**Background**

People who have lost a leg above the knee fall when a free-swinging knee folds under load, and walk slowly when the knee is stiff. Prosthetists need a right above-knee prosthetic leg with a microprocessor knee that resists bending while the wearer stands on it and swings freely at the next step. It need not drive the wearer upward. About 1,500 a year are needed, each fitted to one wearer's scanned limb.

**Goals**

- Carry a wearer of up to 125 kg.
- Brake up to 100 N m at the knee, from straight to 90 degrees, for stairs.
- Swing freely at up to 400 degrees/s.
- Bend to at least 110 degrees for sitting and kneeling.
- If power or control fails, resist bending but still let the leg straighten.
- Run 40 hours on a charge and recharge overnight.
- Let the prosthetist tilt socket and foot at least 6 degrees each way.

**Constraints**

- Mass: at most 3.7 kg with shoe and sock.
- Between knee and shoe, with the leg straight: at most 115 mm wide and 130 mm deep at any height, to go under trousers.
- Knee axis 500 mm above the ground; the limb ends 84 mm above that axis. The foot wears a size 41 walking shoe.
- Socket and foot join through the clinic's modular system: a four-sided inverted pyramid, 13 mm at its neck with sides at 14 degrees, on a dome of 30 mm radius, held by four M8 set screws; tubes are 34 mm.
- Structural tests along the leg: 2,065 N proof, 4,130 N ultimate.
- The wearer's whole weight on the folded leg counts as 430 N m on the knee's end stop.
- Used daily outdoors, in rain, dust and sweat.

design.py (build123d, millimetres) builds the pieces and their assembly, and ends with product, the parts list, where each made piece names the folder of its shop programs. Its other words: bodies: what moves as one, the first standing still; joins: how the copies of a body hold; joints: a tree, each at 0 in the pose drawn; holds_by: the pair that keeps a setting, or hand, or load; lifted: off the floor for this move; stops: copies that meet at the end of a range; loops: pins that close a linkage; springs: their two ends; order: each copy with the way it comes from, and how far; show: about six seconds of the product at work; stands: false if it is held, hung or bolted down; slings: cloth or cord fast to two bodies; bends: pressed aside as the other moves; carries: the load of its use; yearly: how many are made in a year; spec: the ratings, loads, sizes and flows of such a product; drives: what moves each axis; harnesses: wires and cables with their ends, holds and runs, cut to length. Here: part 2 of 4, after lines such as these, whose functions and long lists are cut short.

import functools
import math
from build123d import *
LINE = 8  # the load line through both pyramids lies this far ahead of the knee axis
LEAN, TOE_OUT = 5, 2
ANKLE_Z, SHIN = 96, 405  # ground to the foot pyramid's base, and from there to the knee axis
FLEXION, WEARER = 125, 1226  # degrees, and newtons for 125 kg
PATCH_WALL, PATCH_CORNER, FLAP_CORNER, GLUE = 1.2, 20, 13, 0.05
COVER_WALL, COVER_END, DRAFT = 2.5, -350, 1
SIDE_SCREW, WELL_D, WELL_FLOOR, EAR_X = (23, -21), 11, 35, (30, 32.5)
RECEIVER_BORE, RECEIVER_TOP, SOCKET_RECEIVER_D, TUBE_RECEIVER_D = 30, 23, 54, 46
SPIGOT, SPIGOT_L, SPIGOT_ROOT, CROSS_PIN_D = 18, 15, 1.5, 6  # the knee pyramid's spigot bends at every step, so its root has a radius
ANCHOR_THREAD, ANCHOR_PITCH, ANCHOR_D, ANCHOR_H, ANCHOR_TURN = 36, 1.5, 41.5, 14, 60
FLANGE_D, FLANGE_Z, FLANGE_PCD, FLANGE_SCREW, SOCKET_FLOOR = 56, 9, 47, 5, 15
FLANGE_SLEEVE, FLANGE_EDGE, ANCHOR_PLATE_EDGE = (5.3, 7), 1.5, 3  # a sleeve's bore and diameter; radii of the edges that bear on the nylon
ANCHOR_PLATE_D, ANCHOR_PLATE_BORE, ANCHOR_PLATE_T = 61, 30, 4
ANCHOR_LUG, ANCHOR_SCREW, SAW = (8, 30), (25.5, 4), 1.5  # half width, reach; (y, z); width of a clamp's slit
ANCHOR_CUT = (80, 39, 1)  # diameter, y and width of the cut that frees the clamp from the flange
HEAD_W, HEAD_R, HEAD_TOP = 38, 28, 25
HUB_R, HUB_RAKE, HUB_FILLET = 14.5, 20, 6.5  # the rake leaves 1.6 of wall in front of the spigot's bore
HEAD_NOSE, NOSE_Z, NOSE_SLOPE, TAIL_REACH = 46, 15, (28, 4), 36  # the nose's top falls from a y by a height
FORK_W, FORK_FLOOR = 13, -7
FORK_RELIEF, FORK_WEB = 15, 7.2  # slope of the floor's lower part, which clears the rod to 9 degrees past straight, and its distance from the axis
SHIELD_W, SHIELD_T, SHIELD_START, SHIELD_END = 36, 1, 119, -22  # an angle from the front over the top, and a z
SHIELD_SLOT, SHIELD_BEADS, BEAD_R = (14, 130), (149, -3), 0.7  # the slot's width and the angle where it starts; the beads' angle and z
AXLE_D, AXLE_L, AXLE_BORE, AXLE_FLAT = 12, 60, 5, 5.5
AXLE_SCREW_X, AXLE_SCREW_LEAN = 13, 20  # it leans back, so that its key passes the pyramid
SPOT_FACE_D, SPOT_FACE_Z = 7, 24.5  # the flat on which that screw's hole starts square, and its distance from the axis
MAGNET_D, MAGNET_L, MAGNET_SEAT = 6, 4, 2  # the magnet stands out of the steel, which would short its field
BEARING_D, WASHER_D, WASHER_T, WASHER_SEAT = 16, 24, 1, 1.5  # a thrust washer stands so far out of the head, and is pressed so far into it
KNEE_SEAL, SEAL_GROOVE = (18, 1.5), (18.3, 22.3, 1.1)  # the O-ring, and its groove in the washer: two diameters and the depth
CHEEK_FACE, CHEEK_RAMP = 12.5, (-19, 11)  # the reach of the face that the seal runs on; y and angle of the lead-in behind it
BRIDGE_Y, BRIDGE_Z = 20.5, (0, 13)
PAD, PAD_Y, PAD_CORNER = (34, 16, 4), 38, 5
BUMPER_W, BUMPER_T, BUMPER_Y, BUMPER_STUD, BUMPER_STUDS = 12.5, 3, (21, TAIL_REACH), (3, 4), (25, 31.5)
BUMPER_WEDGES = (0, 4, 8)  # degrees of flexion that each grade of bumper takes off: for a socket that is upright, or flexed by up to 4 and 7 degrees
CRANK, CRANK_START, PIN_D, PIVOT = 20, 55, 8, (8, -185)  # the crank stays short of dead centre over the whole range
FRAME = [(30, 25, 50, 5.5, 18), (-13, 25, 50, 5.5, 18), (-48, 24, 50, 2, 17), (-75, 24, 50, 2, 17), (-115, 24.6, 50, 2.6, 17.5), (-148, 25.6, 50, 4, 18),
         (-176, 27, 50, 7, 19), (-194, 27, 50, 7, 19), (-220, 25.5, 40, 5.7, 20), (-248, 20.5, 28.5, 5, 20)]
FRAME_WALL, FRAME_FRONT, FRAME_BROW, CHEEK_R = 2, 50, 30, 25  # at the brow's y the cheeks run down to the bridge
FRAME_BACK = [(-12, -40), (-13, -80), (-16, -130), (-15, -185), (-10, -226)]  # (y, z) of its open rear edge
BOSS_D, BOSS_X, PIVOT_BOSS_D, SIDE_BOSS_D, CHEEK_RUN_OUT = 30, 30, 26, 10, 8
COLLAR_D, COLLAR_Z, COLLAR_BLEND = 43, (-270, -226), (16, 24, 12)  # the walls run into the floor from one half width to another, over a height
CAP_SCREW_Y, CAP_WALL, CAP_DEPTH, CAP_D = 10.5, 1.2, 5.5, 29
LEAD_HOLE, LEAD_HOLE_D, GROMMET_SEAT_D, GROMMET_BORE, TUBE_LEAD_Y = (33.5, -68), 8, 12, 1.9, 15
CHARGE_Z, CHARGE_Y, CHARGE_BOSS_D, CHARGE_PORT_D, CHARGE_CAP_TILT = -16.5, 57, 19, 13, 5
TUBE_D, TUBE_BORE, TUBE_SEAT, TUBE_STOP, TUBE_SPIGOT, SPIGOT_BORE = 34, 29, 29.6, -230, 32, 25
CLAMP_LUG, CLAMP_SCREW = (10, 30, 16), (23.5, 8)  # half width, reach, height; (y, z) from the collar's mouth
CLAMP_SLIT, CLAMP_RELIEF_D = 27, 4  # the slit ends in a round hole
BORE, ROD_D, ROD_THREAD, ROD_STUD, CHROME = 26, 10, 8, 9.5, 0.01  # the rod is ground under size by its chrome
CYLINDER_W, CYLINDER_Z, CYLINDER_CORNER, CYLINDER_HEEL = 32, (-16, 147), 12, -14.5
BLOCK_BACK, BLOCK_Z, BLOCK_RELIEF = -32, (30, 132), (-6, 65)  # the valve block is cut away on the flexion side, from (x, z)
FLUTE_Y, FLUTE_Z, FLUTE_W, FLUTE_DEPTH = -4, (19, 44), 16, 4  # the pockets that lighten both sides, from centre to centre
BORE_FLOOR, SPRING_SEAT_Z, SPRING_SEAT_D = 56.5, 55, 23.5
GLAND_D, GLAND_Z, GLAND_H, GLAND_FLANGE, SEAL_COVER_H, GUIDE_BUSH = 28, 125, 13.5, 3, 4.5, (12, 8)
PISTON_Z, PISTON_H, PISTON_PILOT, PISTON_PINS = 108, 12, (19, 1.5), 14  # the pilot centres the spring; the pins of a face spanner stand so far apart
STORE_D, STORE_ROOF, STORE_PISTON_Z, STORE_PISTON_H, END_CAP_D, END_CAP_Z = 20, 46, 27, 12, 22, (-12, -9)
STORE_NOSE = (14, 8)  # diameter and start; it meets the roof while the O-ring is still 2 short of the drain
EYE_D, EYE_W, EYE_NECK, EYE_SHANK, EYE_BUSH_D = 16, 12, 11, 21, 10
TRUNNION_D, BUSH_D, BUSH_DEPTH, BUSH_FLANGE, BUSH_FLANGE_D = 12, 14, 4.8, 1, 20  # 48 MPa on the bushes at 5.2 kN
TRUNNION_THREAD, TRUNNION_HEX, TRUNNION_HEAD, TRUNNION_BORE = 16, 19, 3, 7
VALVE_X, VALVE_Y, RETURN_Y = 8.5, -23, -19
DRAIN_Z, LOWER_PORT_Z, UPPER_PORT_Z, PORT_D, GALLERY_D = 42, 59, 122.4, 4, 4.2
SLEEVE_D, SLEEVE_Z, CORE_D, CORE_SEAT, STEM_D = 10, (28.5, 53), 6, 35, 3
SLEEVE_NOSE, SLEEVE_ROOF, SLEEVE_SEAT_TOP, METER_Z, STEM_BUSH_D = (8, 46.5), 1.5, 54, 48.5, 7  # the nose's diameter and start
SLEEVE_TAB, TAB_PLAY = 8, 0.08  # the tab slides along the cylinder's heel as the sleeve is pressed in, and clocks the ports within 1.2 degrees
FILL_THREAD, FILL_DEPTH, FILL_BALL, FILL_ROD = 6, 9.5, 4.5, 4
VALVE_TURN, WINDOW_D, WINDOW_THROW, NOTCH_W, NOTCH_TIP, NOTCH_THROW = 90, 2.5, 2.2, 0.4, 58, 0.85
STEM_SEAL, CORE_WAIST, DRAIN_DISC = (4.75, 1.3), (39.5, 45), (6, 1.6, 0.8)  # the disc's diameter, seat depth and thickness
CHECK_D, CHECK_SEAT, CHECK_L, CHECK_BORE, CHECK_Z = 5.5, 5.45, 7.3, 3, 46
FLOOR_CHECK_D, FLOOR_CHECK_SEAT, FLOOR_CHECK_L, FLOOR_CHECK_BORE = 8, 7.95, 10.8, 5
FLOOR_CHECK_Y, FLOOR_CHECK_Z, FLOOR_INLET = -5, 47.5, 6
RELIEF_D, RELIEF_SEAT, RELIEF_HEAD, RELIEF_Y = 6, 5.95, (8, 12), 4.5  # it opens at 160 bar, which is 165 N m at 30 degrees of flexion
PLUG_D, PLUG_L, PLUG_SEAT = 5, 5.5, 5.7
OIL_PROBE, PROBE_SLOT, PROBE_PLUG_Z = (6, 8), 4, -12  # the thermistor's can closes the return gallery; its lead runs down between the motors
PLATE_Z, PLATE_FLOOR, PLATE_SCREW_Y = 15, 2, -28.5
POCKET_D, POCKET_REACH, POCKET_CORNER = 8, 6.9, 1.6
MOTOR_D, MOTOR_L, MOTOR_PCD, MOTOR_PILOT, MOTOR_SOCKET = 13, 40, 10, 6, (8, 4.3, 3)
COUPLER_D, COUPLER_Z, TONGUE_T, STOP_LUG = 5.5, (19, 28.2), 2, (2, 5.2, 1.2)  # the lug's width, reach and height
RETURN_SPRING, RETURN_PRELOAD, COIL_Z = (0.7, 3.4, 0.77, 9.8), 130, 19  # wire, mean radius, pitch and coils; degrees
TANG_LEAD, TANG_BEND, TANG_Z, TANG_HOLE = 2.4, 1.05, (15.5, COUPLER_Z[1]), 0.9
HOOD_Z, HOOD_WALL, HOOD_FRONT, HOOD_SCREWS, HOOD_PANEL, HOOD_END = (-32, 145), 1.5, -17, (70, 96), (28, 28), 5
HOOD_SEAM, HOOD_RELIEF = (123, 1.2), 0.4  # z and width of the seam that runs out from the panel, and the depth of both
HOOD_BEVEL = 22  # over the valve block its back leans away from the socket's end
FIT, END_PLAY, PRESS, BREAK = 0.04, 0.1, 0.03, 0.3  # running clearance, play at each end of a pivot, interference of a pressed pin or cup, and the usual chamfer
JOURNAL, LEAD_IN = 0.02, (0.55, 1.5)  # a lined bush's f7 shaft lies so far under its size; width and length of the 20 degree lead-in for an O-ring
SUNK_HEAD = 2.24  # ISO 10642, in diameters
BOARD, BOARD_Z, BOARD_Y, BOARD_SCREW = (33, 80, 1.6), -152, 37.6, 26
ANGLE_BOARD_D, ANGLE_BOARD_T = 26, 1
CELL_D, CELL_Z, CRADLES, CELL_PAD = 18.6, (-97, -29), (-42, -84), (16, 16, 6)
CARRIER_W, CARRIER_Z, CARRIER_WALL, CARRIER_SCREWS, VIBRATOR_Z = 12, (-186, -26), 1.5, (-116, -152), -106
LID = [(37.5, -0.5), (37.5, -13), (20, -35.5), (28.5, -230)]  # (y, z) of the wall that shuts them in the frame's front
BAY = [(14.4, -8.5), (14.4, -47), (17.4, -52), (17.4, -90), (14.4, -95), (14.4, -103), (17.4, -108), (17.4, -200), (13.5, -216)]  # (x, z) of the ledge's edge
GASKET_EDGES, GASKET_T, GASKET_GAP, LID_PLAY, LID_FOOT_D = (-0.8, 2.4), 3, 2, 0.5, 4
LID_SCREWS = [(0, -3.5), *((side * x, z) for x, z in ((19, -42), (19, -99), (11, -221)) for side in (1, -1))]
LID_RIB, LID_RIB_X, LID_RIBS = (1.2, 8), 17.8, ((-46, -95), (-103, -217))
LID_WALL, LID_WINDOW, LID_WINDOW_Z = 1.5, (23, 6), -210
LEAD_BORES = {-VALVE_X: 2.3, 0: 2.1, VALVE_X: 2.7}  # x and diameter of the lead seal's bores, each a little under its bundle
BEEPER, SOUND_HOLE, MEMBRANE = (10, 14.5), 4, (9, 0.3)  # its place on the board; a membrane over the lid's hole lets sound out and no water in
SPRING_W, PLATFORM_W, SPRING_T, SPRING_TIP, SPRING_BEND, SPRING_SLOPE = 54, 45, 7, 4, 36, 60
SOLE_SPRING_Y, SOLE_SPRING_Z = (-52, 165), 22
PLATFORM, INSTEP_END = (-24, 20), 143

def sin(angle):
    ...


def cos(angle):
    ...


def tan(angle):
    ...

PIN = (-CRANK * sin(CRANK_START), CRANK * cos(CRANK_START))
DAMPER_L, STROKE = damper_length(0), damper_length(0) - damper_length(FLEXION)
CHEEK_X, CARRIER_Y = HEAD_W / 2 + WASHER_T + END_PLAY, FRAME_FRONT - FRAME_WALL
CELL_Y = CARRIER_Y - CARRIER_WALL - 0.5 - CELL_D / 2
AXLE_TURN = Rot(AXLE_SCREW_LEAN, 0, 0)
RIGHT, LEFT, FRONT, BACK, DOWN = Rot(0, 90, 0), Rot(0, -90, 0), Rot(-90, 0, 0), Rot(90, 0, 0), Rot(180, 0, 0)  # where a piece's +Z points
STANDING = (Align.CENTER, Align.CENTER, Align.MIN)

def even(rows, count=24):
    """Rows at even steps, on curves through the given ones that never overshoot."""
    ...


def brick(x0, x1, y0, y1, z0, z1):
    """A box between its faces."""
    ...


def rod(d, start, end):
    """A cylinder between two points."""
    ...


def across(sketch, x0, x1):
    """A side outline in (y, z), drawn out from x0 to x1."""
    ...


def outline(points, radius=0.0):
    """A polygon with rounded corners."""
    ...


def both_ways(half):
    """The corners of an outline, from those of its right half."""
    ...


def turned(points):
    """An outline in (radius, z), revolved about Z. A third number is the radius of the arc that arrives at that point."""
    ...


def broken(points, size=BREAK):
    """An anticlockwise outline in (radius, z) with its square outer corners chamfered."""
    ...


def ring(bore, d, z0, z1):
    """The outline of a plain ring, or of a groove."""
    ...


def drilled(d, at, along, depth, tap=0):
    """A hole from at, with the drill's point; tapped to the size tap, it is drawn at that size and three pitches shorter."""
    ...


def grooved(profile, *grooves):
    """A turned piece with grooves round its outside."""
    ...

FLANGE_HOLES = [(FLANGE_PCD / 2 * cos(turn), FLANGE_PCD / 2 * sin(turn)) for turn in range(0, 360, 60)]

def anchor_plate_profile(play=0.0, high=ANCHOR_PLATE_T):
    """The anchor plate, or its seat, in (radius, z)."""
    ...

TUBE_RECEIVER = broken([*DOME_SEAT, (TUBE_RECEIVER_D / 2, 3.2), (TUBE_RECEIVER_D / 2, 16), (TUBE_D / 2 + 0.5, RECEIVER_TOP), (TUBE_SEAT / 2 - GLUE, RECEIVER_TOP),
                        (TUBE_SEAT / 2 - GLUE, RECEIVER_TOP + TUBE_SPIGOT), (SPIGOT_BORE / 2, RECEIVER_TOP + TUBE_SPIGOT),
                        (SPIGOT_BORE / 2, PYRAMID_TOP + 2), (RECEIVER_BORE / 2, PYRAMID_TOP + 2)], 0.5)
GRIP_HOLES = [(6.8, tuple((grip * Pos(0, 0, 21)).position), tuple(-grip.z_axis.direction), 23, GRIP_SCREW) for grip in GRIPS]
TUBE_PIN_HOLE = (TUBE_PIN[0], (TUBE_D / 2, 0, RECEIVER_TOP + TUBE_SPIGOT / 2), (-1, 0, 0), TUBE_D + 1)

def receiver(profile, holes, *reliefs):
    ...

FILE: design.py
def make_tube_receiver():
    return receiver(TUBE_RECEIVER, [*GRIP_HOLES, TUBE_PIN_HOLE])


def anchor_casting(bore):
    """Hub, flange and clamp lug."""
    half, reach = ANCHOR_LUG
    with BuildPart() as casting:
        add(turned(ring(bore, ANCHOR_D, 0, ANCHOR_H)))
        add(turned(ring(bore, FLANGE_D, FLANGE_Z, ANCHOR_H)))
        fillet(casting.faces().sort_by(Axis.Z)[-1].outer_wire().edges(), FLANGE_EDGE)
        add(brick(-half, half, ANCHOR_THREAD / 2 + 0.5, reach, 0, FLANGE_Z))
    return casting.part


def make_anchor():
    d, y, wide = ANCHOR_CUT
    with BuildPart() as anchor:
        add(anchor_casting(ANCHOR_THREAD))
        add([brick(-SAW / 2, SAW / 2, 0, 40, -1, FLANGE_Z - wide / 2), rod(d, (0, y, FLANGE_Z - wide), (0, y, FLANGE_Z))], mode=Mode.SUBTRACT)
        add([rod(4.5, (0, *ANCHOR_SCREW), (12, *ANCHOR_SCREW)), rod(4, (0, *ANCHOR_SCREW), (-12, *ANCHOR_SCREW))], mode=Mode.SUBTRACT)
        with Locations(FLANGE_HOLES):
            Hole(FLANGE_SCREW / 2)
    return anchor.part


def make_anchor_plate():
    with BuildPart() as plate:
        add(turned(anchor_plate_profile()))
        with Locations([(*at, ANCHOR_PLATE_T) for at in FLANGE_HOLES]):
            CounterSinkHole(FLANGE_SCREW / 2 + 0.25, SUNK_HEAD * FLANGE_SCREW / 2, counter_sink_angle=90)
    return plate.part


TUBE_TOP = SHIN + TUBE_STOP
SHIN_TUBE = broken([(TUBE_SEAT / 2, RECEIVER_TOP), ((TUBE_D - FIT) / 2, RECEIVER_TOP), ((TUBE_D - FIT) / 2, TUBE_TOP), (TUBE_BORE / 2, TUBE_TOP),
                    (TUBE_BORE / 2, RECEIVER_TOP + TUBE_SPIGOT + 3), (TUBE_SEAT / 2, RECEIVER_TOP + TUBE_SPIGOT + 1)], 0.5)


def make_shin_tube():
    # 34 mm modular tube. It is made in graded lengths and changed, not cut, to suit the wearer
    with BuildPart() as tube:
        add(turned(SHIN_TUBE))
        add(drilled(*TUBE_PIN_HOLE), mode=Mode.SUBTRACT)
    return tube.part


# Knee head and axle

TAIL = Rot(-FLEXION, 0, 0)  # at full flexion this place lies as the frame does
TAIL_Z = BRIDGE_Z[0] - BUMPER_T
BUMPER_X, WASHER_X = (HEAD_W - BUMPER_W) / 2, HEAD_W / 2 - WASHER_SEAT


def head_back(grow=0.0):
    """The drum from the side; under the axis its back runs straight down."""
    with BuildSketch() as back:
        Circle(HEAD_R + grow)
        Rectangle(HEAD_R + grow, TAIL_REACH, align=(Align.MAX, Align.MAX))
    return back.sketch


def head_profile():
    """The head from the side: the drum with its tail behind, the hub, and the nose over the frame's bridge."""
    (ridge, fall), far = NOSE_SLOPE, 2 * HEAD_R
    nose_root, tip = ((HUB_R + NOSE_Z * sin(HUB_RAKE)) / cos(HUB_RAKE), NOSE_Z), (HEAD_NOSE, HEAD_TOP - fall)
    tail_root = Vector(HUB_R, TAIL_Z).rotate(Axis.Z, -FLEXION)
    with BuildSketch() as profile:
        add(head_back())
        Circle(math.hypot(TAIL_REACH, TAIL_Z), mode=Mode.INTERSECT)
        with Locations((0, HEAD_TOP)):
            Rectangle(far, 2 * far, align=(Align.MAX, Align.MAX), mode=Mode.INTERSECT)
        with Locations(Rot(0, 0, -FLEXION) * Pos(0, TAIL_Z)):
            Rectangle(far, far, align=(Align.MIN, Align.MIN), mode=Mode.SUBTRACT)
        Circle(HUB_R)
        Polygon((0, 0), (HUB_R * cos(HUB_RAKE), -HUB_R * sin(HUB_RAKE)), nose_root, (HEAD_NOSE, NOSE_Z), tip, (ridge, HEAD_TOP), (0, HEAD_TOP), align=None)
        for corner, radius in ((nose_root, HUB_FILLET), (tail_root, HUB_FILLET), (tip, 2.5)):
            fillet(profile.vertices().sort_by_distance(Vector(corner))[0], radius)
    return profile.sketch


SPOT_FACE = AXLE_TURN * Pos(AXLE_SCREW_X, 0, SPOT_FACE_Z)
AXLE_SCREW_HOLE = (4.2, tuple(SPOT_FACE.position), tuple(-SPOT_FACE.z_axis.direction), SPOT_FACE_Z, 5)
STUD_HOLES = [(BUMPER_STUD[0], tuple((TAIL * Pos(side * BUMPER_X, y, TAIL_Z)).position), tuple(-TAIL.z_axis.direction), BUMPER_STUD[1] + 0.5)
              for side in (1, -1) for y in BUMPER_STUDS]
SPIGOT_DEPTH, CROSS_PIN = SPIGOT_L + 1, (LINE, HEAD_TOP - SPIGOT_L / 2)


def make_knee_head():
    with BuildPart() as head:
        extrude(Plane.YZ * head_profile(), HEAD_W / 2, both=True)
        for d, at in ((AXLE_D, (0, 0)), (PIN_D - JOURNAL - PRESS, PIN), (CROSS_PIN_D, CROSS_PIN)):
            add(rod(d, (-HEAD_W, *at), (HEAD_W, *at)), mode=Mode.SUBTRACT)
        add([rod(WASHER_D, (side * WASHER_X, 0, 0), (side * HEAD_W, 0, 0)) for side in (1, -1)], mode=Mode.SUBTRACT)
        chamfer([edge for face in head.faces().filter_by(Axis.X) for edge in face.inner_wires().edges()], BREAK)
        add(brick(-FORK_W / 2, FORK_W / 2, -40, FORK_FLOOR, -40, 40), mode=Mode.SUBTRACT)
        add(Rot(FORK_RELIEF, 0, 0) * brick(-FORK_W / 2, FORK_W / 2, -40, -FORK_WEB, -40, 5), mode=Mode.SUBTRACT)
        with Locations((0, LINE, HEAD_TOP)):
            CounterSinkHole(SPIGOT / 2, SPIGOT / 2 + SPIGOT_ROOT, SPIGOT_DEPTH, 90)
        with Locations(SPOT_FACE):
            Cylinder(SPOT_FACE_D / 2, SPOT_FACE_D, align=STANDING, mode=Mode.SUBTRACT)
        add([drilled(*hole) for hole in (AXLE_SCREW_HOLE, *STUD_HOLES)], mode=Mode.SUBTRACT)
    return head.part


AXLE = broken(ring(AXLE_BORE, AXLE_D - 0.01, -AXLE_L / 2, AXLE_L / 2))


def make_axle():
    with BuildPart() as axle:
        add(turned(AXLE))
        with Locations((0, 0, AXLE_L / 2)):
            Hole(MAGNET_D / 2 + GLUE, MAGNET_SEAT)
        add(brick(-AXLE_D, -AXLE_FLAT, -AXLE_D, AXLE_D, AXLE_SCREW_X - 3, AXLE_SCREW_X + 3), mode=Mode.SUBTRACT)
    return axle.part


DAMPER_PIN = broken(ring(0, PIN_D - JOURNAL, 1 - HEAD_W / 2, HEAD_W / 2 - 1), 0.5)


def make_damper_pin():
    return turned(DAMPER_PIN)


THRUST_WASHER = ring(AXLE_D + 0.5, WASHER_D + 0.1, -WASHER_SEAT, WASHER_T)


def make_thrust_washer():
    # Its O-ring is stretched into the groove and stands 0.4 proud; the cheek squeezes it by a fifth
    inner, outer, deep = SEAL_GROOVE
    with BuildPart() as washer:
        add(turned(THRUST_WASHER))
        add(turned(ring(inner, outer, WASHER_T - deep, WASHER_T)), mode=Mode.SUBTRACT)
    return washer.part


def behind_head(start):
    """The zone behind the axis from an angle down to the shield's end, from the side."""
    far = 2 * HEAD_R
    return outline([(0, 0), (far * cos(start), far * sin(start)), (-far, SHIELD_END), (-HEAD_R / 2, SHIELD_END)])


def make_dust_shield():
    outer, (wide, start), (turn, z) = HEAD_R + GLUE + SHIELD_T - 0.2, SHIELD_SLOT, SHIELD_BEADS
    with BuildPart() as shield:
        with BuildSketch(Plane.YZ):
            add(head_back(GLUE + SHIELD_T))
            add(head_back(GLUE), mode=Mode.SUBTRACT)
            add(behind_head(SHIELD_START), mode=Mode.INTERSECT)
            with Locations((outer * cos(turn), outer * sin(turn)), (-outer, z)):
                Circle(BEAD_R)
        extrude(amount=SHIELD_W / 2, both=True)
        add(across(behind_head(start), -wide / 2, wide / 2), mode=Mode.SUBTRACT)
    return shield.part


def pad_plan(play=0.0):
    """The extension pad, or its pocket, from above."""
    with BuildSketch() as plan:
        with Locations((0, PAD_Y)):
            RectangleRounded(PAD[0] + 2 * play, PAD[1] + 2 * play, PAD_CORNER + play)
    return plan.sketch


PAD_FLOOR = NOSE_Z - PAD[2]


def make_extension_pad():
    # Shore 65 D. With the wearer on the ball of the foot it takes 2.8 kN, which is 5.4 MPa, and 10 MPa at the proof load
    with BuildPart() as pad:
        extrude(pad_plan(), PAD[2], taper=DRAFT)
    return pad.part


def make_bumper(wedge=BUMPER_WEDGES[0]):
    # Shore 72 D. With the whole wearer on the folded leg, 430 N m, the pair takes 40 MPa and gives 0.5, which is 1 degree.
    # The prosthetist prises them off through the cover's rear opening and presses in the grade that suits the socket.
    (near, far), (d, long) = BUMPER_Y, BUMPER_STUD
    with BuildPart() as bumper:
        with BuildSketch(Plane.YZ):
            Polygon((near, 0), (far, 0), (far, BUMPER_T + far * tan(wedge)), (near, BUMPER_T + near * tan(wedge)), align=None)
        extrude(amount=BUMPER_W / 2, both=True)
        with Locations([Pos(0, y) * DOWN for y in BUMPER_STUDS]):
            Cylinder(d / 2 + 0.05, long, align=STANDING)
        chamfer(bumper.edges().group_by(Axis.Z)[0], BREAK)
    return bumper.part


def cap_outside():
    """The bearing cap as a solid."""
    with BuildPart() as cap:
        Cone(CAP_D / 2 + 0.3, CAP_D / 2, CAP_DEPTH + CAP_WALL, align=STANDING)
        fillet(cap.edges().sort_by(Axis.Z)[-1], CAP_WALL)
    return cap.part


def cap_room(notched):
    """The room in a bearing's cap, its screw holes and, on the right, the notch for the sensor's plug."""
    with BuildPart() as room:
        Cone(CAP_D / 2 - CAP_WALL + 0.3, CAP_D / 2 - CAP_WALL, CAP_DEPTH, align=STANDING)
        with Locations((0, CAP_SCREW_Y), (0, -CAP_SCREW_Y)):
            Cylinder(1.2, CAP_DEPTH + CAP_WALL, align=STANDING)
        if notched:
            with BuildSketch():
                with Locations((CAP_D / 2, 0)):
                    Rectangle(8, 8)
            extrude(amount=CAP_DEPTH - 0.5, taper=3)
    return room.part


def boss_cap(notched):
    # Bedded in silicone, which also fills the notch round the plug
    with BuildPart() as cap:
        add(cap_outside())
        add(cap_room(notched), mode=Mode.SUBTRACT)
    return cap.part


def make_bearing_cap():
    return boss_cap(False)


def make_sensor_cap():
    return boss_cap(True)


# Frame

@functools.cache
def frame_form(inside=False, play=0.0):
    """The frame's outer form or the room in it, both running out to the rear."""
    with BuildPart() as form:
        for z, half, front, wall, corner in even(FRAME, 32):
            if inside:
                half, front, corner = half - wall - play, front - FRAME_WALL - play, corner - wall - play
            with BuildSketch(Plane.XY.offset(z)) as cut:
                with Locations((0, front)):
                    Rectangle(2 * half, front + 40 + inside, align=(Align.CENTER, Align.MAX))
                fillet(cut.vertices().group_by(Axis.Y)[-1], corner)
        loft()
    return form.part


def frame_side():
    """The frame from the side: round cheeks at the knee, open at the rear, and tapering into the collar."""
    foot = FRAME[-1][0] + 1
    with BuildSketch() as side:
        with BuildLine():
            cheek = CenterArc((0, 0), CHEEK_R, 72, 150)
            Spline(cheek @ 1, *FRAME_BACK, tangents=(cheek % 1, (0.25, -1)))
            Polyline(FRAME_BACK[-1], (LINE - 4, foot), (60, foot), (60, BRIDGE_Z[1]), (FRAME_BROW, BRIDGE_Z[1]), cheek @ 0)
        make_face()
    return side.sketch


def frame_outside(stock=0.0):
    """The frame as a solid, with its bosses, collar and clamp lug."""
    half, reach, high = CLAMP_LUG
    with BuildPart() as outside:
        add(frame_form())
        add(across(frame_side(), -40, 40), mode=Mode.INTERSECT)
        for d, at in ((BOSS_D, (0, 0)), (PIVOT_BOSS_D, PIVOT), (SIDE_BOSS_D, SIDE_SCREW)):
            add(rod(d, (-BOSS_X - stock, *at), (BOSS_X + stock, *at)))
        add(rod(CHARGE_BOSS_D, (0, CARRIER_Y, CHARGE_Z), (0, CHARGE_Y, CHARGE_Z)))
        add(rod(COLLAR_D, (0, LINE, COLLAR_Z[0] - stock), (0, LINE, COLLAR_Z[1])))
        add(brick(-half, half, LINE, LINE + reach, COLLAR_Z[0] - stock, COLLAR_Z[0] + high))
    return outside.part


def frame_channel(play=0.0):
    """The room between the frame's walls and over its floor."""
    floor, (narrow, wide, high) = COLLAR_Z[1] + play, COLLAR_BLEND
    side = [(narrow, floor), (wide, floor + high), (wide, FRAME[0][0] + 10)]
    with BuildPart() as room:
        add(frame_form(True, play))
        extrude(Plane.XZ * outline(both_ways(side), 6), 60, both=True, mode=Mode.INTERSECT)
    return room.part


def before_lid(inset=0.0):
    """All that lies ahead of the lid's outer face, or of one so far in from it."""
    with BuildSketch() as side:
        add(outline([(LID[0][0], 20), *LID[1:], (LID[-1][0], -260), (80, -260), (80, 20)], 6))
        if inset:
            offset(amount=-inset)
    return across(side.sketch, -40, 40)


LID_SLOPE, LEDGE = math.degrees(math.atan((LID[-1][0] - LID[-2][0]) / (LID[-2][1] - LID[-1][1]))), LID_WALL + GASKET_GAP


def on_lid(x, z):
    """A place on the lid's outer face, looking back."""
    if z > LID[1][1]:
        return Pos(x, LID[0][0], z) * BACK
    return Pos(x, LID[-2][0] + (LID[-2][1] - z) * tan(LID_SLOPE), z) * Rot(LID_SLOPE, 0, 0) * BACK


def bay(grow=0.0):
    """The bay's outline, or one so far outside it, drawn out through the frame."""
    with BuildPart() as prism:
        with BuildSketch(Plane.XZ):
            add(outline(both_ways(BAY), 4))
            if grow:
                offset(amount=grow)
        extrude(amount=-CHARGE_Y)
    return prism.part


def frame_room():
    """The room in the frame as cast: the channel, less the bridge and the lid's ledge, with the socket's well and the lead-in for the knee's seals."""
    (under, top), (start, angle) = BRIDGE_Z, CHEEK_RAMP
    ramp = [(CHEEK_X + (start - y) * tan(angle), y) for y in (-CHEEK_FACE, -CHEEK_R - 1)]
    with BuildPart() as ledge:
        add(before_lid(LEDGE))
        split(bisect_by=Plane.XY.offset(under + 1), keep=Keep.BOTTOM)
        add(bay(), mode=Mode.SUBTRACT)
    with BuildSketch() as bridge:
        add(outline([(BRIDGE_Y, under), (60, under), (60, top), (BRIDGE_Y, top)]))
        fillet(bridge.vertices().sort_by_distance((BRIDGE_Y, top))[0], 3)
    with BuildPart() as room:
        add(frame_channel())
        add([ledge.part, across(bridge.sketch, -40, 40)], mode=Mode.SUBTRACT)
        add(rod(CHARGE_BOSS_D - 2 * FRAME_WALL, (0, LID[0][0], CHARGE_Z), (0, CHARGE_Y - FRAME_WALL, CHARGE_Z)))
        extrude(outline(both_ways(ramp)), CHEEK_R, both=True)
    return room.part


FRAME_HOLES = [*((1.6, (side * BOSS_X, y, 0), (-side, 0, 0), 7.2, 2) for side in (1, -1) for y in (CAP_SCREW_Y, -CAP_SCREW_Y)),
               *((3.3, (side * BOSS_X, *SIDE_SCREW), (-side, 0, 0), 14, 4) for side in (1, -1)),
               *((2.4, (0, FRAME_FRONT + 0.5, z), (0, -1, 0), 5) for z in CARRIER_SCREWS),
               *((1.6, tuple((on_lid(*at) * Pos(0, 0, -LEDGE)).position), tuple(-on_lid(*at).z_axis.direction), 6.5, 2) for at in LID_SCREWS),
               (8.2, (0, CHARGE_Y + 0.5, CHARGE_Z), (0, -1, 0), 5), (CLAMP_RELIEF_D, (0, LINE + COLLAR_D / 2 + 2, COLLAR_Z[0] + CLAMP_SLIT), (0, -1, 0), 9)]
CLAMP_AT = (LINE + CLAMP_SCREW[0], COLLAR_Z[0] + CLAMP_SCREW[1])
GROMMET_X = BAY[2][0] + FRAME_WALL

def make_frame():
    with BuildPart() as frame:
        add(frame_outside())
        add(frame_room(), mode=Mode.SUBTRACT)
        with BuildSketch(Plane.XZ.offset(-CHEEK_FACE)):
            with Locations((0, -CHEEK_FACE - CHEEK_RUN_OUT)):
                RectangleRounded(2 * CHEEK_X, 70, CHEEK_RUN_OUT, align=(Align.CENTER, Align.MIN))
        extrude(amount=50, mode=Mode.SUBTRACT)
        for d, at in ((BEARING_D - PRESS, (0, 0)), (TRUNNION_THREAD, PIVOT)):
            add(rod(d, (-40, *at), (40, *at)), mode=Mode.SUBTRACT)
        with Locations(Pos(0, LINE, COLLAR_Z[0]) * DOWN):
            CounterSinkHole(TUBE_D / 2, TUBE_D / 2 + BREAK, TUBE_STOP - COLLAR_Z[0], 90)
        add(rod(GROMMET_SEAT_D, (0, TUBE_LEAD_Y, TUBE_STOP), (0, TUBE_LEAD_Y, COLLAR_Z[1] - FRAME_WALL)), mode=Mode.SUBTRACT)
        add(rod(LEAD_HOLE_D, (0, TUBE_LEAD_Y, TUBE_STOP), (0, TUBE_LEAD_Y, COLLAR_Z[1] + 1)), mode=Mode.SUBTRACT)
        add([rod(d, (x, *LEAD_HOLE), (BOSS_X, *LEAD_HOLE)) for d, x in ((GROMMET_SEAT_D, GROMMET_X), (LEAD_HOLE_D, 0))], mode=Mode.SUBTRACT)
        extrude(Pos(0, 0, PAD_FLOOR) * pad_plan(END_PLAY), PAD[2], mode=Mode.SUBTRACT)
        add(brick(-SAW / 2, SAW / 2, LINE, 60, COLLAR_Z[0], COLLAR_Z[0] + CLAMP_SLIT), mode=Mode.SUBTRACT)
        add([rod(5.5, (0, *CLAMP_AT), (CLAMP_LUG[0], *CLAMP_AT)), rod(5, (0, *CLAMP_AT), (-CLAMP_LUG[0], *CLAMP_AT))], mode=Mode.SUBTRACT)
        with Locations(Pos(BOSS_X, 0, 0) * RIGHT, Pos(-BOSS_X, 0, 0) * LEFT):
            CounterSinkHole(BEARING_D / 2, BEARING_D / 2 + BREAK, 1, 90)
        add([drilled(*hole) for hole in FRAME_HOLES], mode=Mode.SUBTRACT)
    return frame.part


def make_carrier():
    # Built on its back, which lies against the frame's front wall; y runs up the shin. The cell lies between two stops, and a pad on the lid holds it down
    post = CARRIER_Y - BOARD_Y
    with BuildPart() as carrier:
        with BuildSketch():
            with Locations((0, sum(CARRIER_Z) / 2)):
                RectangleRounded(CARRIER_W, CARRIER_Z[1] - CARRIER_Z[0], 3)
        extrude(amount=CARRIER_WALL, taper=DRAFT)
        with BuildSketch():
            with Locations([(0, z + step) for z in CRADLES for step in (-8, 0, 8)]):
                Rectangle(CARRIER_W - 0.4, 1.4)
        extrude(amount=5, taper=DRAFT)
        add(rod(CELL_D, (0, CELL_Z[0], CARRIER_Y - CELL_Y), (0, CELL_Z[1], CARRIER_Y - CELL_Y)), mode=Mode.SUBTRACT)
        with BuildSketch():
            with Locations((0, CELL_Z[0] - 1), (0, CELL_Z[1] + 1)):
                Rectangle(CARRIER_W - 4, 1.4)
        extrude(amount=6, taper=DRAFT)
        for places, high in (((BOARD_Z - BOARD_SCREW, BOARD_Z + BOARD_SCREW), post), (CARRIER_SCREWS, 5)):
            with Locations([(0, z) for z in places]):
                Cone(2.7, 2.7 - high * tan(DRAFT), high, align=STANDING)
                Cone(0.85, 0.85 + high * tan(0.5), high, align=STANDING, mode=Mode.SUBTRACT)
    return carrier.part


LID_FEET = [(x, (on_lid(x, z) * Pos(0, 0, -LEDGE / 2)).position.Z) for x, z in LID_SCREWS]
SOUND_AT = (BEEPER[0], BOARD_Z + BEEPER[1])


def lid_ribs():
    """Two ribs along each side keep the gasket pressed between the screws."""
    wide, high = LID_RIB
    with BuildPart() as ribs:
        for top, foot in LID_RIBS:
            with BuildSketch(Plane(on_lid(LID_RIB_X, (top + foot) / 2))):
                Rectangle(wide, top - foot)
            with BuildSketch(Plane(on_lid(LID_RIB_X, (top + foot) / 2)).offset(high)):
                Rectangle(wide - 2 * high * tan(0.75), top - foot - high)
            loft(ruled=True)
        mirror(about=Plane.YZ)
    return ribs.part


def make_electronics_lid():
    # To change the cell, the trunnions come out, the damper swings back and the lid is unscrewed
    with BuildPart() as feet:
        add([rod(LID_FOOT_D, (x, 0, z), (x, FRAME_FRONT, z)) for x, z in LID_FEET])
        add(before_lid(LID_WALL / 2), mode=Mode.INTERSECT)
        add(before_lid(LEDGE), mode=Mode.SUBTRACT)
    with BuildPart() as lid:
        add(before_lid())
        add(before_lid(LID_WALL), mode=Mode.SUBTRACT)
        split(bisect_by=Plane.XY.offset(LID[0][1]), keep=Keep.BOTTOM)
        add(frame_channel(LID_PLAY), mode=Mode.INTERSECT)
        add([feet.part, lid_ribs()])
        with BuildSketch(Plane.XZ):
            with Locations(LID_FEET):
                Circle(1.2)
            with Locations((0, LID_WINDOW_Z)):
                SlotOverall(*LID_WINDOW)
            with Locations(SOUND_AT):
                Circle(SOUND_HOLE / 2)
        extrude(amount=-FRAME_FRONT, mode=Mode.SUBTRACT)
    return lid.part


def make_lid_gasket():
    # Closed-cell foam, glued to the lid and drawn free; it is squeezed by a third
    with BuildPart() as gasket:
        add(bay(GASKET_EDGES[1]))
        add(bay(GASKET_EDGES[0]), mode=Mode.SUBTRACT)
        add(before_lid(LID_WALL), mode=Mode.INTERSECT)
        add(before_lid(LID_WALL + GASKET_T), mode=Mode.SUBTRACT)
    return gasket.part


def make_lead_seal():
    # Slit along its bores, closed round the leads with silicone sealant between their wires, and buttoned into the lid's window
    wide, high = LID_WINDOW
    with BuildPart() as seal:
        for z, thick, grow, taper in ((0, 1.5, 3, 0), (0, -LID_WALL, 0.8, 0), (-LID_WALL, -2, 1.6, 25)):
            with BuildSketch(Plane.XY.offset(z)):
                SlotOverall(wide + grow, high + grow)
            extrude(amount=thick, taper=taper)
        for x, d in LEAD_BORES.items():
            with Locations((x, 0)):
                Hole(d / 2)
    return seal.part


def make_main_board():
    with BuildPart() as board:
        with BuildSketch():
            Rectangle(*BOARD[:2])
            with Locations((0, BOARD_SCREW), (0, -BOARD_SCREW)):
                Circle(1.35, mode=Mode.SUBTRACT)
        extrude(amount=BOARD[2])
    return board.part


def make_angle_board():
    with BuildPart() as board:
        with BuildSketch():
            Circle(ANGLE_BOARD_D / 2)
            with Locations((0, CAP_SCREW_Y), (0, -CAP_SCREW_Y)):
                Circle(1.1, mode=Mode.SUBTRACT)
        extrude(amount=ANGLE_BOARD_T)
    return board.part


# Damper

HALF, STORE_RESERVE = CYLINDER_W / 2, STORE_ROOF - STORE_PISTON_Z - STORE_PISTON_H
CLIP_Z, GLAND_SEAT = GLAND_Z + GLAND_H + SEAL_COVER_H, GLAND_Z + GLAND_H - GLAND_FLANGE
CLIP_GROOVES = [(29.4, CLIP_Z, 1.3), (23, END_CAP_Z[0] - 1.1, 1.1)]  # DIN 472: diameter, lower side, width
VALVES, VALVE_NAMES = [(-VALVE_X, VALVE_Y), (VALVE_X, VALVE_Y)], ("flexion", "extension")
PORTS = [(-VALVE_X, LOWER_PORT_Z), (VALVE_X, UPPER_PORT_Z), (0, DRAIN_Z), (0, UPPER_PORT_Z)]  # (x, z) of the cross holes from the rear; the last is for filling
PORT_END = -7
GALLERIES = [VALVES[1], (0, RETURN_Y)]
# Expander plugs close the holes under high pressure, with 3 of wall round them; discs and the bonded oil probe close those of the drain.
PLUGS = [*(Pos(x, BLOCK_BACK, z) * BACK for x, z in PORTS[:2]), *(Pos(x, y, BLOCK_Z[1]) for x, y in GALLERIES)]
DRAIN_SEATS = [Pos(HALF - DRAIN_DISC[1], VALVE_Y, DRAIN_Z) * RIGHT, Pos(0, BLOCK_BACK + DRAIN_DISC[1], DRAIN_Z) * BACK]
FILL = Pos(0, BLOCK_BACK, UPPER_PORT_Z) * BACK
FILL_SEAT = math.sqrt(FILL_BALL ** 2 - PORT_D ** 2) / 2 - FILL_DEPTH
CYLINDER_HOLES = [(PORT_D, (HALF, VALVE_Y, DRAIN_Z), (-1, 0, 0), HALF + VALVE_X), (2.5, (0, PLATE_SCREW_Y, BLOCK_Z[0]), (0, 0, 1), 8, 3),
                  *((2.5, (0, BLOCK_BACK, z), (0, 1, 0), 7.5, 3) for z in HOOD_SCREWS)]


def make_cylinder():
    (bottom, top), (wide, long) = CYLINDER_Z, LEAD_IN
    with BuildPart() as cylinder:
        add(brick(-HALF, HALF, -HALF, HALF, bottom, top))
        fillet(cylinder.edges().filter_by(Axis.Z).group_by(Axis.Y)[-1], CYLINDER_CORNER)
        add(brick(-HALF, HALF, BLOCK_BACK, -HALF, *BLOCK_Z))
        add(brick(-HALF, HALF, -HALF, CYLINDER_HEEL, bottom, BLOCK_Z[0]), mode=Mode.SUBTRACT)
        with BuildSketch(Plane.XZ.offset(HALF)):
            with Locations(BLOCK_RELIEF):
                RectangleRounded(40, 100, 6.5, align=(Align.MAX, Align.MIN))
        extrude(amount=20, mode=Mode.SUBTRACT)
        add(turned([(0, SPRING_SEAT_Z), (SPRING_SEAT_D / 2, SPRING_SEAT_Z), (SPRING_SEAT_D / 2, BORE_FLOOR), (BORE / 2, BORE_FLOOR), (BORE / 2, GLAND_SEAT - long),
                    (BORE / 2 + wide, GLAND_SEAT), (GLAND_D / 2, GLAND_SEAT), (GLAND_D / 2, top - BREAK), (GLAND_D / 2 + BREAK, top), (0, top)]), mode=Mode.SUBTRACT)
        add(turned([(0, bottom), (END_CAP_D / 2 + BREAK, bottom), (END_CAP_D / 2, bottom + BREAK), (END_CAP_D / 2, END_CAP_Z[1]), (STORE_D / 2 + wide, END_CAP_Z[1]),
                    (STORE_D / 2, END_CAP_Z[1] + long), (STORE_D / 2, STORE_ROOF), (0, STORE_ROOF)]), mode=Mode.SUBTRACT)
        with BuildSketch(Plane.YZ.offset(HALF - FLUTE_DEPTH), Plane.YZ.offset(-HALF)):
            SlotCenterPoint((FLUTE_Y, sum(FLUTE_Z) / 2), (FLUTE_Y, FLUTE_Z[1]), FLUTE_W)
        extrude(amount=FLUTE_DEPTH, mode=Mode.SUBTRACT)
        add([rod(d, (0, 0, z), (0, 0, z + width)) for d, z, width in CLIP_GROOVES], mode=Mode.SUBTRACT)
        add([rod(BUSH_D, (side * (HALF - BUSH_DEPTH), 0, 0), (side * HALF, 0, 0)) for side in (1, -1)], mode=Mode.SUBTRACT)
        add([rod(SLEEVE_D, (*at, BLOCK_Z[0]), (*at, SLEEVE_SEAT_TOP)) for at in VALVES], mode=Mode.SUBTRACT)
        add([rod(GALLERY_D, (*at, BLOCK_Z[0]), (*at, BLOCK_Z[1])) for at in GALLERIES], mode=Mode.SUBTRACT)
        add(drilled(GALLERY_D, (*VALVES[0], SLEEVE_Z[1]), (0, 0, 1), LOWER_PORT_Z + 2.5 - SLEEVE_Z[1]), mode=Mode.SUBTRACT)
        add(rod(CHECK_SEAT, (0, RETURN_Y, BLOCK_Z[0]), (0, RETURN_Y, CHECK_Z + CHECK_L)), mode=Mode.SUBTRACT)
        with Locations((0, FLOOR_CHECK_Y, SPRING_SEAT_Z)):
            CounterBoreHole(FLOOR_INLET / 2, FLOOR_CHECK_SEAT / 2, SPRING_SEAT_Z - FLOOR_CHECK_Z, SPRING_SEAT_Z - STORE_ROOF)
        add(rod(RELIEF_SEAT, (0, RELIEF_Y, STORE_ROOF), (0, RELIEF_Y, SPRING_SEAT_Z)), mode=Mode.SUBTRACT)
        add(rod(OIL_PROBE[0] + 2 * GLUE, (0, RETURN_Y, BLOCK_Z[0]), (0, RETURN_Y, BLOCK_Z[0] + OIL_PROBE[1])), mode=Mode.SUBTRACT)
        add([rod(PORT_D, (x, BLOCK_BACK, z), (x, PORT_END, z)) for x, z in PORTS], mode=Mode.SUBTRACT)
        add([place * rod(PLUG_D, (0, 0, 0), (0, 0, -PLUG_SEAT)) for place in PLUGS], mode=Mode.SUBTRACT)
        with Locations(DRAIN_SEATS):
            Cylinder(DRAIN_DISC[0] / 2, DRAIN_DISC[1], align=STANDING, mode=Mode.SUBTRACT)
        with Locations(FILL):
            CounterBoreHole((FILL_THREAD - 1) / 2, FILL_THREAD / 2, FILL_DEPTH - 2, FILL_DEPTH)
        add([drilled(*hole) for hole in CYLINDER_HOLES], mode=Mode.SUBTRACT)
    return cylinder.part


ROD_Z = (PISTON_Z + PISTON_H, round(DAMPER_L) - EYE_SHANK)
ROD_R, CORE_R = (ROD_D - JOURNAL) / 2 - CHROME, CORE_D / 2 - 0.015
PISTON_ROD = broken([(0, ROD_Z[0] - ROD_STUD), (ROD_THREAD / 2, ROD_Z[0] - ROD_STUD), (ROD_THREAD / 2, ROD_Z[0]), (ROD_R, ROD_Z[0]), (ROD_R, ROD_Z[1]),
                     (ROD_THREAD / 2, ROD_Z[1]), (ROD_THREAD / 2, ROD_Z[1] + ROD_STUD), (0, ROD_Z[1] + ROD_STUD)])
PISTON = broken([(0, -PISTON_PILOT[1]), (PISTON_PILOT[0] / 2, -PISTON_PILOT[1]), (PISTON_PILOT[0] / 2, 0), (BORE / 2 - 0.12, 0), (BORE / 2 - 0.12, PISTON_H), (0, PISTON_H)])
GLAND = broken([(GUIDE_BUSH[0] / 2, 0), ((BORE - FIT) / 2, 0), ((BORE - FIT) / 2, GLAND_H - GLAND_FLANGE), ((GLAND_D - FIT) / 2, GLAND_H - GLAND_FLANGE),
                ((GLAND_D - FIT) / 2, GLAND_H), (9, GLAND_H), (9, GUIDE_BUSH[1]), (GUIDE_BUSH[0] / 2, GUIDE_BUSH[1])], 0.15)
SEAL_COVER = broken(ring(ROD_D + 0.2, GLAND_D - FIT, 0, SEAL_COVER_H))
STORE_PISTON = broken([(0, 0), (STORE_D / 2 - FIT, 0), (STORE_D / 2 - FIT, STORE_NOSE[1]), (STORE_NOSE[0] / 2, STORE_NOSE[1]), (STORE_NOSE[0] / 2, STORE_PISTON_H),
                       (0, STORE_PISTON_H)])
END_CAP_VENT = FILL_ROD + 0.5
END_CAP = broken(ring(END_CAP_VENT, END_CAP_D - 0.08, *END_CAP_Z))
TAB_REACH, CORE_ROOF = CYLINDER_HEEL - VALVE_Y - TAB_PLAY, SLEEVE_Z[1] - SLEEVE_ROOF
SLEEVE_R, SLEEVE_FOOT_R = (SLEEVE_D + PRESS) / 2, TAB_REACH + 1
VALVE_SLEEVE = [(STEM_BUSH_D / 2, SLEEVE_Z[0]), (SLEEVE_FOOT_R, SLEEVE_Z[0]), (SLEEVE_FOOT_R, BLOCK_Z[0]), (SLEEVE_R, BLOCK_Z[0]), (SLEEVE_R, SLEEVE_NOSE[1] - BREAK),
                (SLEEVE_R - BREAK, SLEEVE_NOSE[1]), (SLEEVE_NOSE[0] / 2, SLEEVE_NOSE[1]), (SLEEVE_NOSE[0] / 2, SLEEVE_Z[1] - BREAK), (SLEEVE_NOSE[0] / 2 - BREAK, SLEEVE_Z[1]),
                (0, SLEEVE_Z[1]), (0, CORE_ROOF), (CORE_D / 2, CORE_ROOF), (CORE_D / 2, CORE_SEAT), (STEM_BUSH_D / 2, CORE_SEAT)]
STEM_BUSH = [(STEM_D / 2 + 0.05, SLEEVE_Z[0]), *broken(ring(0, STEM_BUSH_D + PRESS, SLEEVE_Z[0], CORE_SEAT), 0.2)[1:-1], (STEM_SEAL[0] / 2, CORE_SEAT),
             (STEM_SEAL[0] / 2, CORE_SEAT - STEM_SEAL[1]), (STEM_D / 2 + 0.05, CORE_SEAT - STEM_SEAL[1])]
CORE_Z, CORE_COLLAR = (sum(COUPLER_Z) / 2 + 0.2, CORE_ROOF - 0.2), CORE_SEAT + 0.5
VALVE_CORE = broken([(0, CORE_Z[0]), (STEM_D / 2, CORE_Z[0]), (STEM_D / 2, CORE_COLLAR), (CORE_R, CORE_COLLAR), (CORE_R, CORE_Z[1]), (0, CORE_Z[1])], 0.1)
LUG_Z, LUG_TURN, CORE_TURNS, HANDS = COUPLER_Z[1] - STOP_LUG[2], 90 - VALVE_TURN / 2, (0, VALVE_TURN), (1, -1)
TANG_R, TANG_TURN = math.hypot(RETURN_SPRING[1], TANG_LEAD), math.degrees(math.atan(TANG_LEAD / RETURN_SPRING[1]))
COIL_TURNS = [turn + LUG_TURN - hand * (360 * RETURN_SPRING[3] + TANG_TURN) for turn, hand in zip(CORE_TURNS, HANDS)]
LUG_HOLE = (TANG_R * cos(LUG_TURN), TANG_R * sin(LUG_TURN))
TANG_HOLES = [(x + TANG_R * cos(turn - hand * TANG_TURN), y + TANG_R * sin(turn - hand * TANG_TURN)) for (x, y), turn, hand in zip(VALVES, COIL_TURNS, HANDS)]
COUPLER = broken([(0, COUPLER_Z[0]), (COUPLER_D / 2, COUPLER_Z[0]), (COUPLER_D / 2, LUG_Z), (STOP_LUG[1], LUG_Z), (STOP_LUG[1], COUPLER_Z[1]), (0, COUPLER_Z[1])], 0.1)
TRUNNION_SEAT, TRUNNION_TIP = HALF + BUSH_FLANGE + 2 * END_PLAY - BOSS_X, HALF - BUSH_DEPTH + 0.4 - BOSS_X
TRUNNION = broken([(TRUNNION_BORE / 2, TRUNNION_TIP), ((TRUNNION_D - 1.5 * JOURNAL) / 2, TRUNNION_TIP), ((TRUNNION_D - 1.5 * JOURNAL) / 2, TRUNNION_SEAT),
                   (TRUNNION_THREAD / 2, TRUNNION_SEAT), (TRUNNION_THREAD / 2, 0), (TRUNNION_HEX / 2 + 1.2, 0), (TRUNNION_HEX / 2 + 1.2, TRUNNION_HEAD),
                   (TRUNNION_BORE / 2, TRUNNION_HEAD)], 0.5)
# Grooves for seals and thread reliefs: root diameter, from z, to z
PISTON_GROOVE, BAND_GROOVE, GLAND_GROOVE, WIPER_GROOVE, STORE_GROOVE = (21.6, 7.5, 9.5), (23, 1.5, 5.5), (23.6, 2.5, 4.5), (12.5, 1.5, 3.5), (17.6, 2, 4)
ROD_RELIEFS = [(6.6, ROD_Z[0] - 1.5, ROD_Z[0]), (6.6, ROD_Z[1], ROD_Z[1] + 1.5)]
TRUNNION_RELIEF = (TRUNNION_THREAD - 1.4, -1.5, 0)
CORE_GROOVE = (STEM_D, *CORE_WAIST)
# The metering ports, and the outlet in line with the drain
SLEEVE_PORTS = [(WINDOW_D, (0, -SLEEVE_NOSE[0] / 2, METER_Z), (0, 1, 0), SLEEVE_NOSE[0] + 1), (PORT_D, (SLEEVE_R, 0, DRAIN_Z), (-1, 0, 0), SLEEVE_D + 1)]
PISTON_HOLES = [(3, (side * PISTON_PINS / 2, 0, -PISTON_PILOT[1]), (0, 0, 1), 4) for side in (1, -1)]
FILL_ROD_HOLE = (3.3, (0, 0, 0), (0, 0, 1), 8.5, FILL_ROD)


def make_piston_rod():
    return grooved(PISTON_ROD, *ROD_RELIEFS)


def make_piston():
    # A face spanner here and a spanner on the eye's flats tighten both of the rod's threads at once
    with BuildPart() as piston:
        add(grooved(PISTON, PISTON_GROOVE, BAND_GROOVE))
        Hole(ROD_THREAD / 2)
        add([drilled(*hole) for hole in PISTON_HOLES], mode=Mode.SUBTRACT)
    return piston.part


def make_gland():
    # It slides on from the piston's end over a thimble on the thread, so that the U-cup goes heel first
    return grooved(GLAND, GLAND_GROOVE)


def make_seal_cover():
    with BuildPart() as cover:
        add(turned(SEAL_COVER))
        add(turned(ring(0, *WIPER_GROOVE)), mode=Mode.SUBTRACT)
    return cover.part


def make_accumulator_piston():
    # It floats on its spring, vented behind, so its O-ring holds only the spring's 2.5 to 4.3 bar and has no back-up ring
    with BuildPart() as piston:
        add(grooved(STORE_PISTON, STORE_GROOVE))
        add(drilled(*FILL_ROD_HOLE), mode=Mode.SUBTRACT)
    return piston.part


def make_end_cap():
    return turned(END_CAP)


def sleeve_plan():
    """The sleeve and the tab on its foot from above."""
    with BuildSketch() as plan:
        Circle(SLEEVE_R + 0.1)
        Rectangle(SLEEVE_TAB, TAB_REACH, align=(Align.CENTER, Align.MIN))
        fillet(plan.vertices().group_by(Axis.Y)[-2], 3.2)
    return plan.sketch


def make_valve_sleeve():
    with BuildPart() as sleeve:
        add(turned(VALVE_SLEEVE))
        extrude(sleeve_plan(), SLEEVE_Z[1], mode=Mode.INTERSECT)
        add([drilled(*hole) for hole in SLEEVE_PORTS], mode=Mode.SUBTRACT)
    return sleeve.part


def make_stem_bush():
    return turned(STEM_BUSH)


def tongue_flats(z0, z1):
    """The two flats that leave a tongue on a shaft's end."""
    return [brick(-3, 3, y, y + 2, z0, z1) for y in (TONGUE_T / 2, -TONGUE_T / 2 - 2)]


# Each notch runs from its tip to a flute, on an arc about a centre that is thrown off the axis.
NOTCH_CENTRE = (-NOTCH_THROW * sin(NOTCH_TIP), NOTCH_THROW * cos(NOTCH_TIP))


def make_valve_core():
    with BuildSketch() as notch:
        Polygon((0, 0), (CORE_D, 0), (CORE_D * cos(NOTCH_TIP + 10), CORE_D * sin(NOTCH_TIP + 10)), align=None)
        with Locations(NOTCH_CENTRE):
            Circle(math.hypot(CORE_R, NOTCH_THROW), mode=Mode.SUBTRACT)
    with BuildPart() as core:
        add(grooved(VALVE_CORE, CORE_GROOVE))
        add(tongue_flats(COUPLER_Z[0], COUPLER_Z[1] + 0.1), mode=Mode.SUBTRACT)
        with BuildSketch(Plane.XY.offset(CORE_WAIST[1])):
            with PolarLocations(WINDOW_THROW + 1, 2):
                SlotCenterToCenter(2, WINDOW_D)
        extrude(amount=CORE_Z[1], mode=Mode.SUBTRACT)
        for turn in (0, 180):
            extrude(Pos(0, 0, METER_Z) * Rot(0, 0, turn) * notch.sketch, NOTCH_W / 2, both=True, mode=Mode.SUBTRACT)
    return core.part


COUPLER_SLOT = (STEM_D + 0.1, TONGUE_T + FIT / 2)


def coupler_plan():
    """The coupler's hub and stop lug from above."""
    with BuildSketch() as plan:
        Circle(COUPLER_D / 2 + 0.1)
        Rectangle(STOP_LUG[1] + 0.5, STOP_LUG[0], rotation=LUG_TURN, align=(Align.MIN, Align.CENTER))
        fillet(plan.vertices().filter_by(lambda v: abs(Vector(v).length - COUPLER_D / 2 - 0.1) < 0.01 and abs(v.Y) > 0.01), 1.1)
    return plan.sketch


def make_coupler():
    with BuildPart() as coupler:
        add(turned(COUPLER))
        extrude(coupler_plan(), COUPLER_Z[1], mode=Mode.INTERSECT)
        Box(*COUPLER_SLOT, 60, mode=Mode.SUBTRACT)
        with Locations((*LUG_HOLE, COUPLER_Z[1])):
            Hole(TANG_HOLE / 2)
    return coupler.part


def valve_spring(hand):
    """A coil round the coupler, with a tang down into the motor plate and one up into the lug."""
    wire, r, pitch, turns = RETURN_SPRING
    with BuildPart() as spring:
        with BuildLine() as path:
            coils = Helix(pitch, pitch * turns, r, (0, 0, COIL_Z), lefthand=hand < 0)
            for end, out in ((0, -1), (1, 1)):
                corner = coils @ end + coils % end * out * TANG_LEAD
                FilletPolyline(coils @ end, corner, (corner.X, corner.Y, TANG_Z[end]), radius=TANG_BEND)
        with BuildSketch(Plane(path.wire() @ 0, z_dir=path.wire() % 0)):
            Circle(wire / 2)
        sweep(path=path.wire())
    return spring.part


def make_closing_spring():
    return valve_spring(HANDS[0])


def make_opening_spring():
    return valve_spring(HANDS[1])


def make_trunnion():
    with BuildPart() as screw:
        add(grooved(TRUNNION, TRUNNION_RELIEF))
        with BuildSketch():
            RegularPolygon(TRUNNION_HEX / 2, 6, major_radius=False)
        extrude(amount=BOSS_X, both=True, mode=Mode.INTERSECT)
    return screw.part


def eye_profile():
    """The rod eye from the side."""
    with BuildSketch() as profile:
        Circle(EYE_D / 2)
        Rectangle(EYE_NECK, EYE_SHANK, align=(Align.CENTER, Align.MAX))
        fillet(profile.vertices().group_by(Axis.Y)[1], 6)
    return profile.sketch


EYE_THREAD_L, EYE_HOLE_L = ROD_STUD + 1.5, ROD_STUD + 3.5  # blind, so that the bush is backed where the load bears


def make_rod_eye():
    with BuildPart() as eye:
        extrude(Plane.YZ * eye_profile(), EYE_W / 2, both=True)
        with Locations(Pos(EYE_W / 2, 0, 0) * RIGHT):
            CounterSinkHole(EYE_BUSH_D / 2, EYE_BUSH_D / 2 + BREAK, counter_sink_angle=90)
        with Locations(Pos(0, 0, -EYE_SHANK) * DOWN):
            Cylinder((ROD_THREAD - 1) / 2, 2 * EYE_HOLE_L, mode=Mode.SUBTRACT)
            Cylinder(ROD_THREAD / 2, 2 * EYE_THREAD_L, mode=Mode.SUBTRACT)
    return eye.part


PLATE_FRONT, SLEEVE_BED = CYLINDER_HEEL - 0.2, (SLEEVE_D + 0.3, SLEEVE_TAB + 1)
MOTOR_SCREWS = [(x, y + side * MOTOR_PCD / 2) for x, y in VALVES for side in (1, -1)]


def pocket_plan():
    """The room for a coupler, its spring and two screw heads. The sides of the sector in front stop the lug."""
    apex = -STOP_LUG[0] / 2 / sin(VALVE_TURN / 2)
    with BuildSketch() as plan:
        Polygon((0, apex), *((side * 20 * cos(LUG_TURN), apex + 20 * sin(LUG_TURN)) for side in (1, -1)), align=None)
        Circle(POCKET_REACH, mode=Mode.INTERSECT)
        fillet(plan.vertices().group_by(Axis.Y)[-1], POCKET_CORNER)
        Circle(POCKET_D / 2)
        with Locations((0, -POCKET_REACH / 2)):
            SlotOverall(POCKET_REACH, 4, rotation=90)
    return plan.sketch


def make_motor_plate():
    with BuildPart() as plate:
        add(brick(-HALF, HALF, BLOCK_BACK, PLATE_FRONT, PLATE_Z, BLOCK_Z[0]))
        for at in VALVES:
            extrude(Pos(*at, PLATE_Z + PLATE_FLOOR) * pocket_plan(), 20, mode=Mode.SUBTRACT)
        with Locations([(*at, BLOCK_Z[0]) for at in VALVES]):
            CounterBoreHole(MOTOR_PILOT / 2, SLEEVE_BED[0] / 2, BLOCK_Z[0] - SLEEVE_Z[0])
            Box(SLEEVE_BED[1], SLEEVE_D, BLOCK_Z[0] - SLEEVE_Z[0], align=(Align.CENTER, Align.MIN, Align.MAX), mode=Mode.SUBTRACT)
        with BuildSketch(Plane.XY.offset(PLATE_Z)):
            SlotCenterPoint((0, PLATE_FRONT), (0, RETURN_Y), PROBE_SLOT)
        extrude(amount=BLOCK_Z[0], mode=Mode.SUBTRACT)
        for d, places in ((1.8, MOTOR_SCREWS), (TANG_HOLE, TANG_HOLES), (3.4, [(0, PLATE_SCREW_Y)])):
            with Locations([(*at, PLATE_Z) for at in places]):
                Hole(d / 2)
    return plate.part


def hood_form(inset=0.0):
    """The damper hood as a solid, or the room in it, which is open below for the motors' leads."""
    with BuildPart() as form:
        with BuildSketch(Plane.XZ.offset(-HOOD_FRONT)):
            with Locations((0, HOOD_Z[1] - inset)):
                RectangleRounded(2 * (HALF + 1.6 + HOOD_WALL - inset), HOOD_Z[1] - HOOD_Z[0] + 10, 5 - inset, align=(Align.CENTER, Align.MAX))
        extrude(amount=HOOD_FRONT - BLOCK_BACK + HOOD_WALL - inset, taper=DRAFT)
        fillet(form.edges().group_by(Axis.Y)[0], 2.6 - inset)
        split(bisect_by=Plane((0, HOOD_FRONT, HOOD_Z[0]), z_dir=(0, sin(HOOD_END), cos(HOOD_END))))
        split(bisect_by=Plane((0, BLOCK_BACK - HOOD_WALL, BLOCK_Z[1] + 1), z_dir=(0, cos(HOOD_BEVEL), -sin(HOOD_BEVEL))).offset(inset))
        if inset:
            add([rod(3.4, (0, BLOCK_BACK, z), (0, BLOCK_BACK - inset, z)) for z in HOOD_SCREWS])
        else:
            with BuildSketch(Plane.XZ.offset(HOOD_WALL - BLOCK_BACK)) as panel:
                with Locations((0, HOOD_Z[1] - 4)):
                    Rectangle(*HOOD_PANEL, align=(Align.CENTER, Align.MAX))
                fillet(panel.vertices().group_by(Axis.Y)[0], 12)
                with Locations((0, HOOD_SEAM[0])):
                    Rectangle(2 * CYLINDER_W, HOOD_SEAM[1])
            extrude(amount=-HOOD_RELIEF, mode=Mode.SUBTRACT)
    return form.part


def make_damper_hood():
    with BuildPart() as hood:
        add(hood_form())
        add(hood_form(HOOD_WALL), mode=Mode.SUBTRACT)
    return hood.part


# Foot

INSTEP_BENDS = (SPRING_SLOPE - LEAN, SPRING_SLOPE)
SPRING_TOP = SOLE_SPRING_Z + SPRING_T


def instep_line(offset=0.0):
    """The instep spring from the side, offset above its underside: platform, bend, slope, bend and toe."""
    way, up = Vector(cos(LEAN), -sin(LEAN)), Vector(sin(LEAN), cos(LEAN))
    middle = Vector(0, ANKLE_Z) + up * (offset - SPRING_T)
    lower = SPRING_BEND + SPRING_T - offset
    with BuildLine():
        platform = Line(middle + way * PLATFORM[0], middle + way * PLATFORM[1])
        first = JernArc(platform @ 1, way, SPRING_BEND + offset, -INSTEP_BENDS[0])
        fall = (first @ 1).Y - SPRING_TOP - offset - lower * (1 - cos(SPRING_SLOPE))
        slope = PolarLine(first @ 1, fall / sin(SPRING_SLOPE), -SPRING_SLOPE)
        second = JernArc(slope @ 1, slope % 1, lower, INSTEP_BENDS[1])
        toe = Line(second @ 1, (INSTEP_END, SPRING_TOP + offset))
    return [platform, first, slope, second, toe]


def instep_waste():
    """What is cut off both edges, so that the spring narrows along its slope to the platform."""
    slope = instep_line()[2]
    with BuildPart() as waste:
        with BuildSketch(Plane((0, *tuple(slope @ 0)[:2]), x_dir=(1, 0, 0), z_dir=(0, sin(SPRING_SLOPE), cos(SPRING_SLOPE)))):
            Polygon((PLATFORM_W / 2, -90), (SPRING_W, -90), (SPRING_W, slope.length), (SPRING_W / 2, slope.length), (PLATFORM_W / 2, 0), align=None)
        extrude(amount=70, both=True)
        mirror(about=Plane.YZ)
    return waste.part
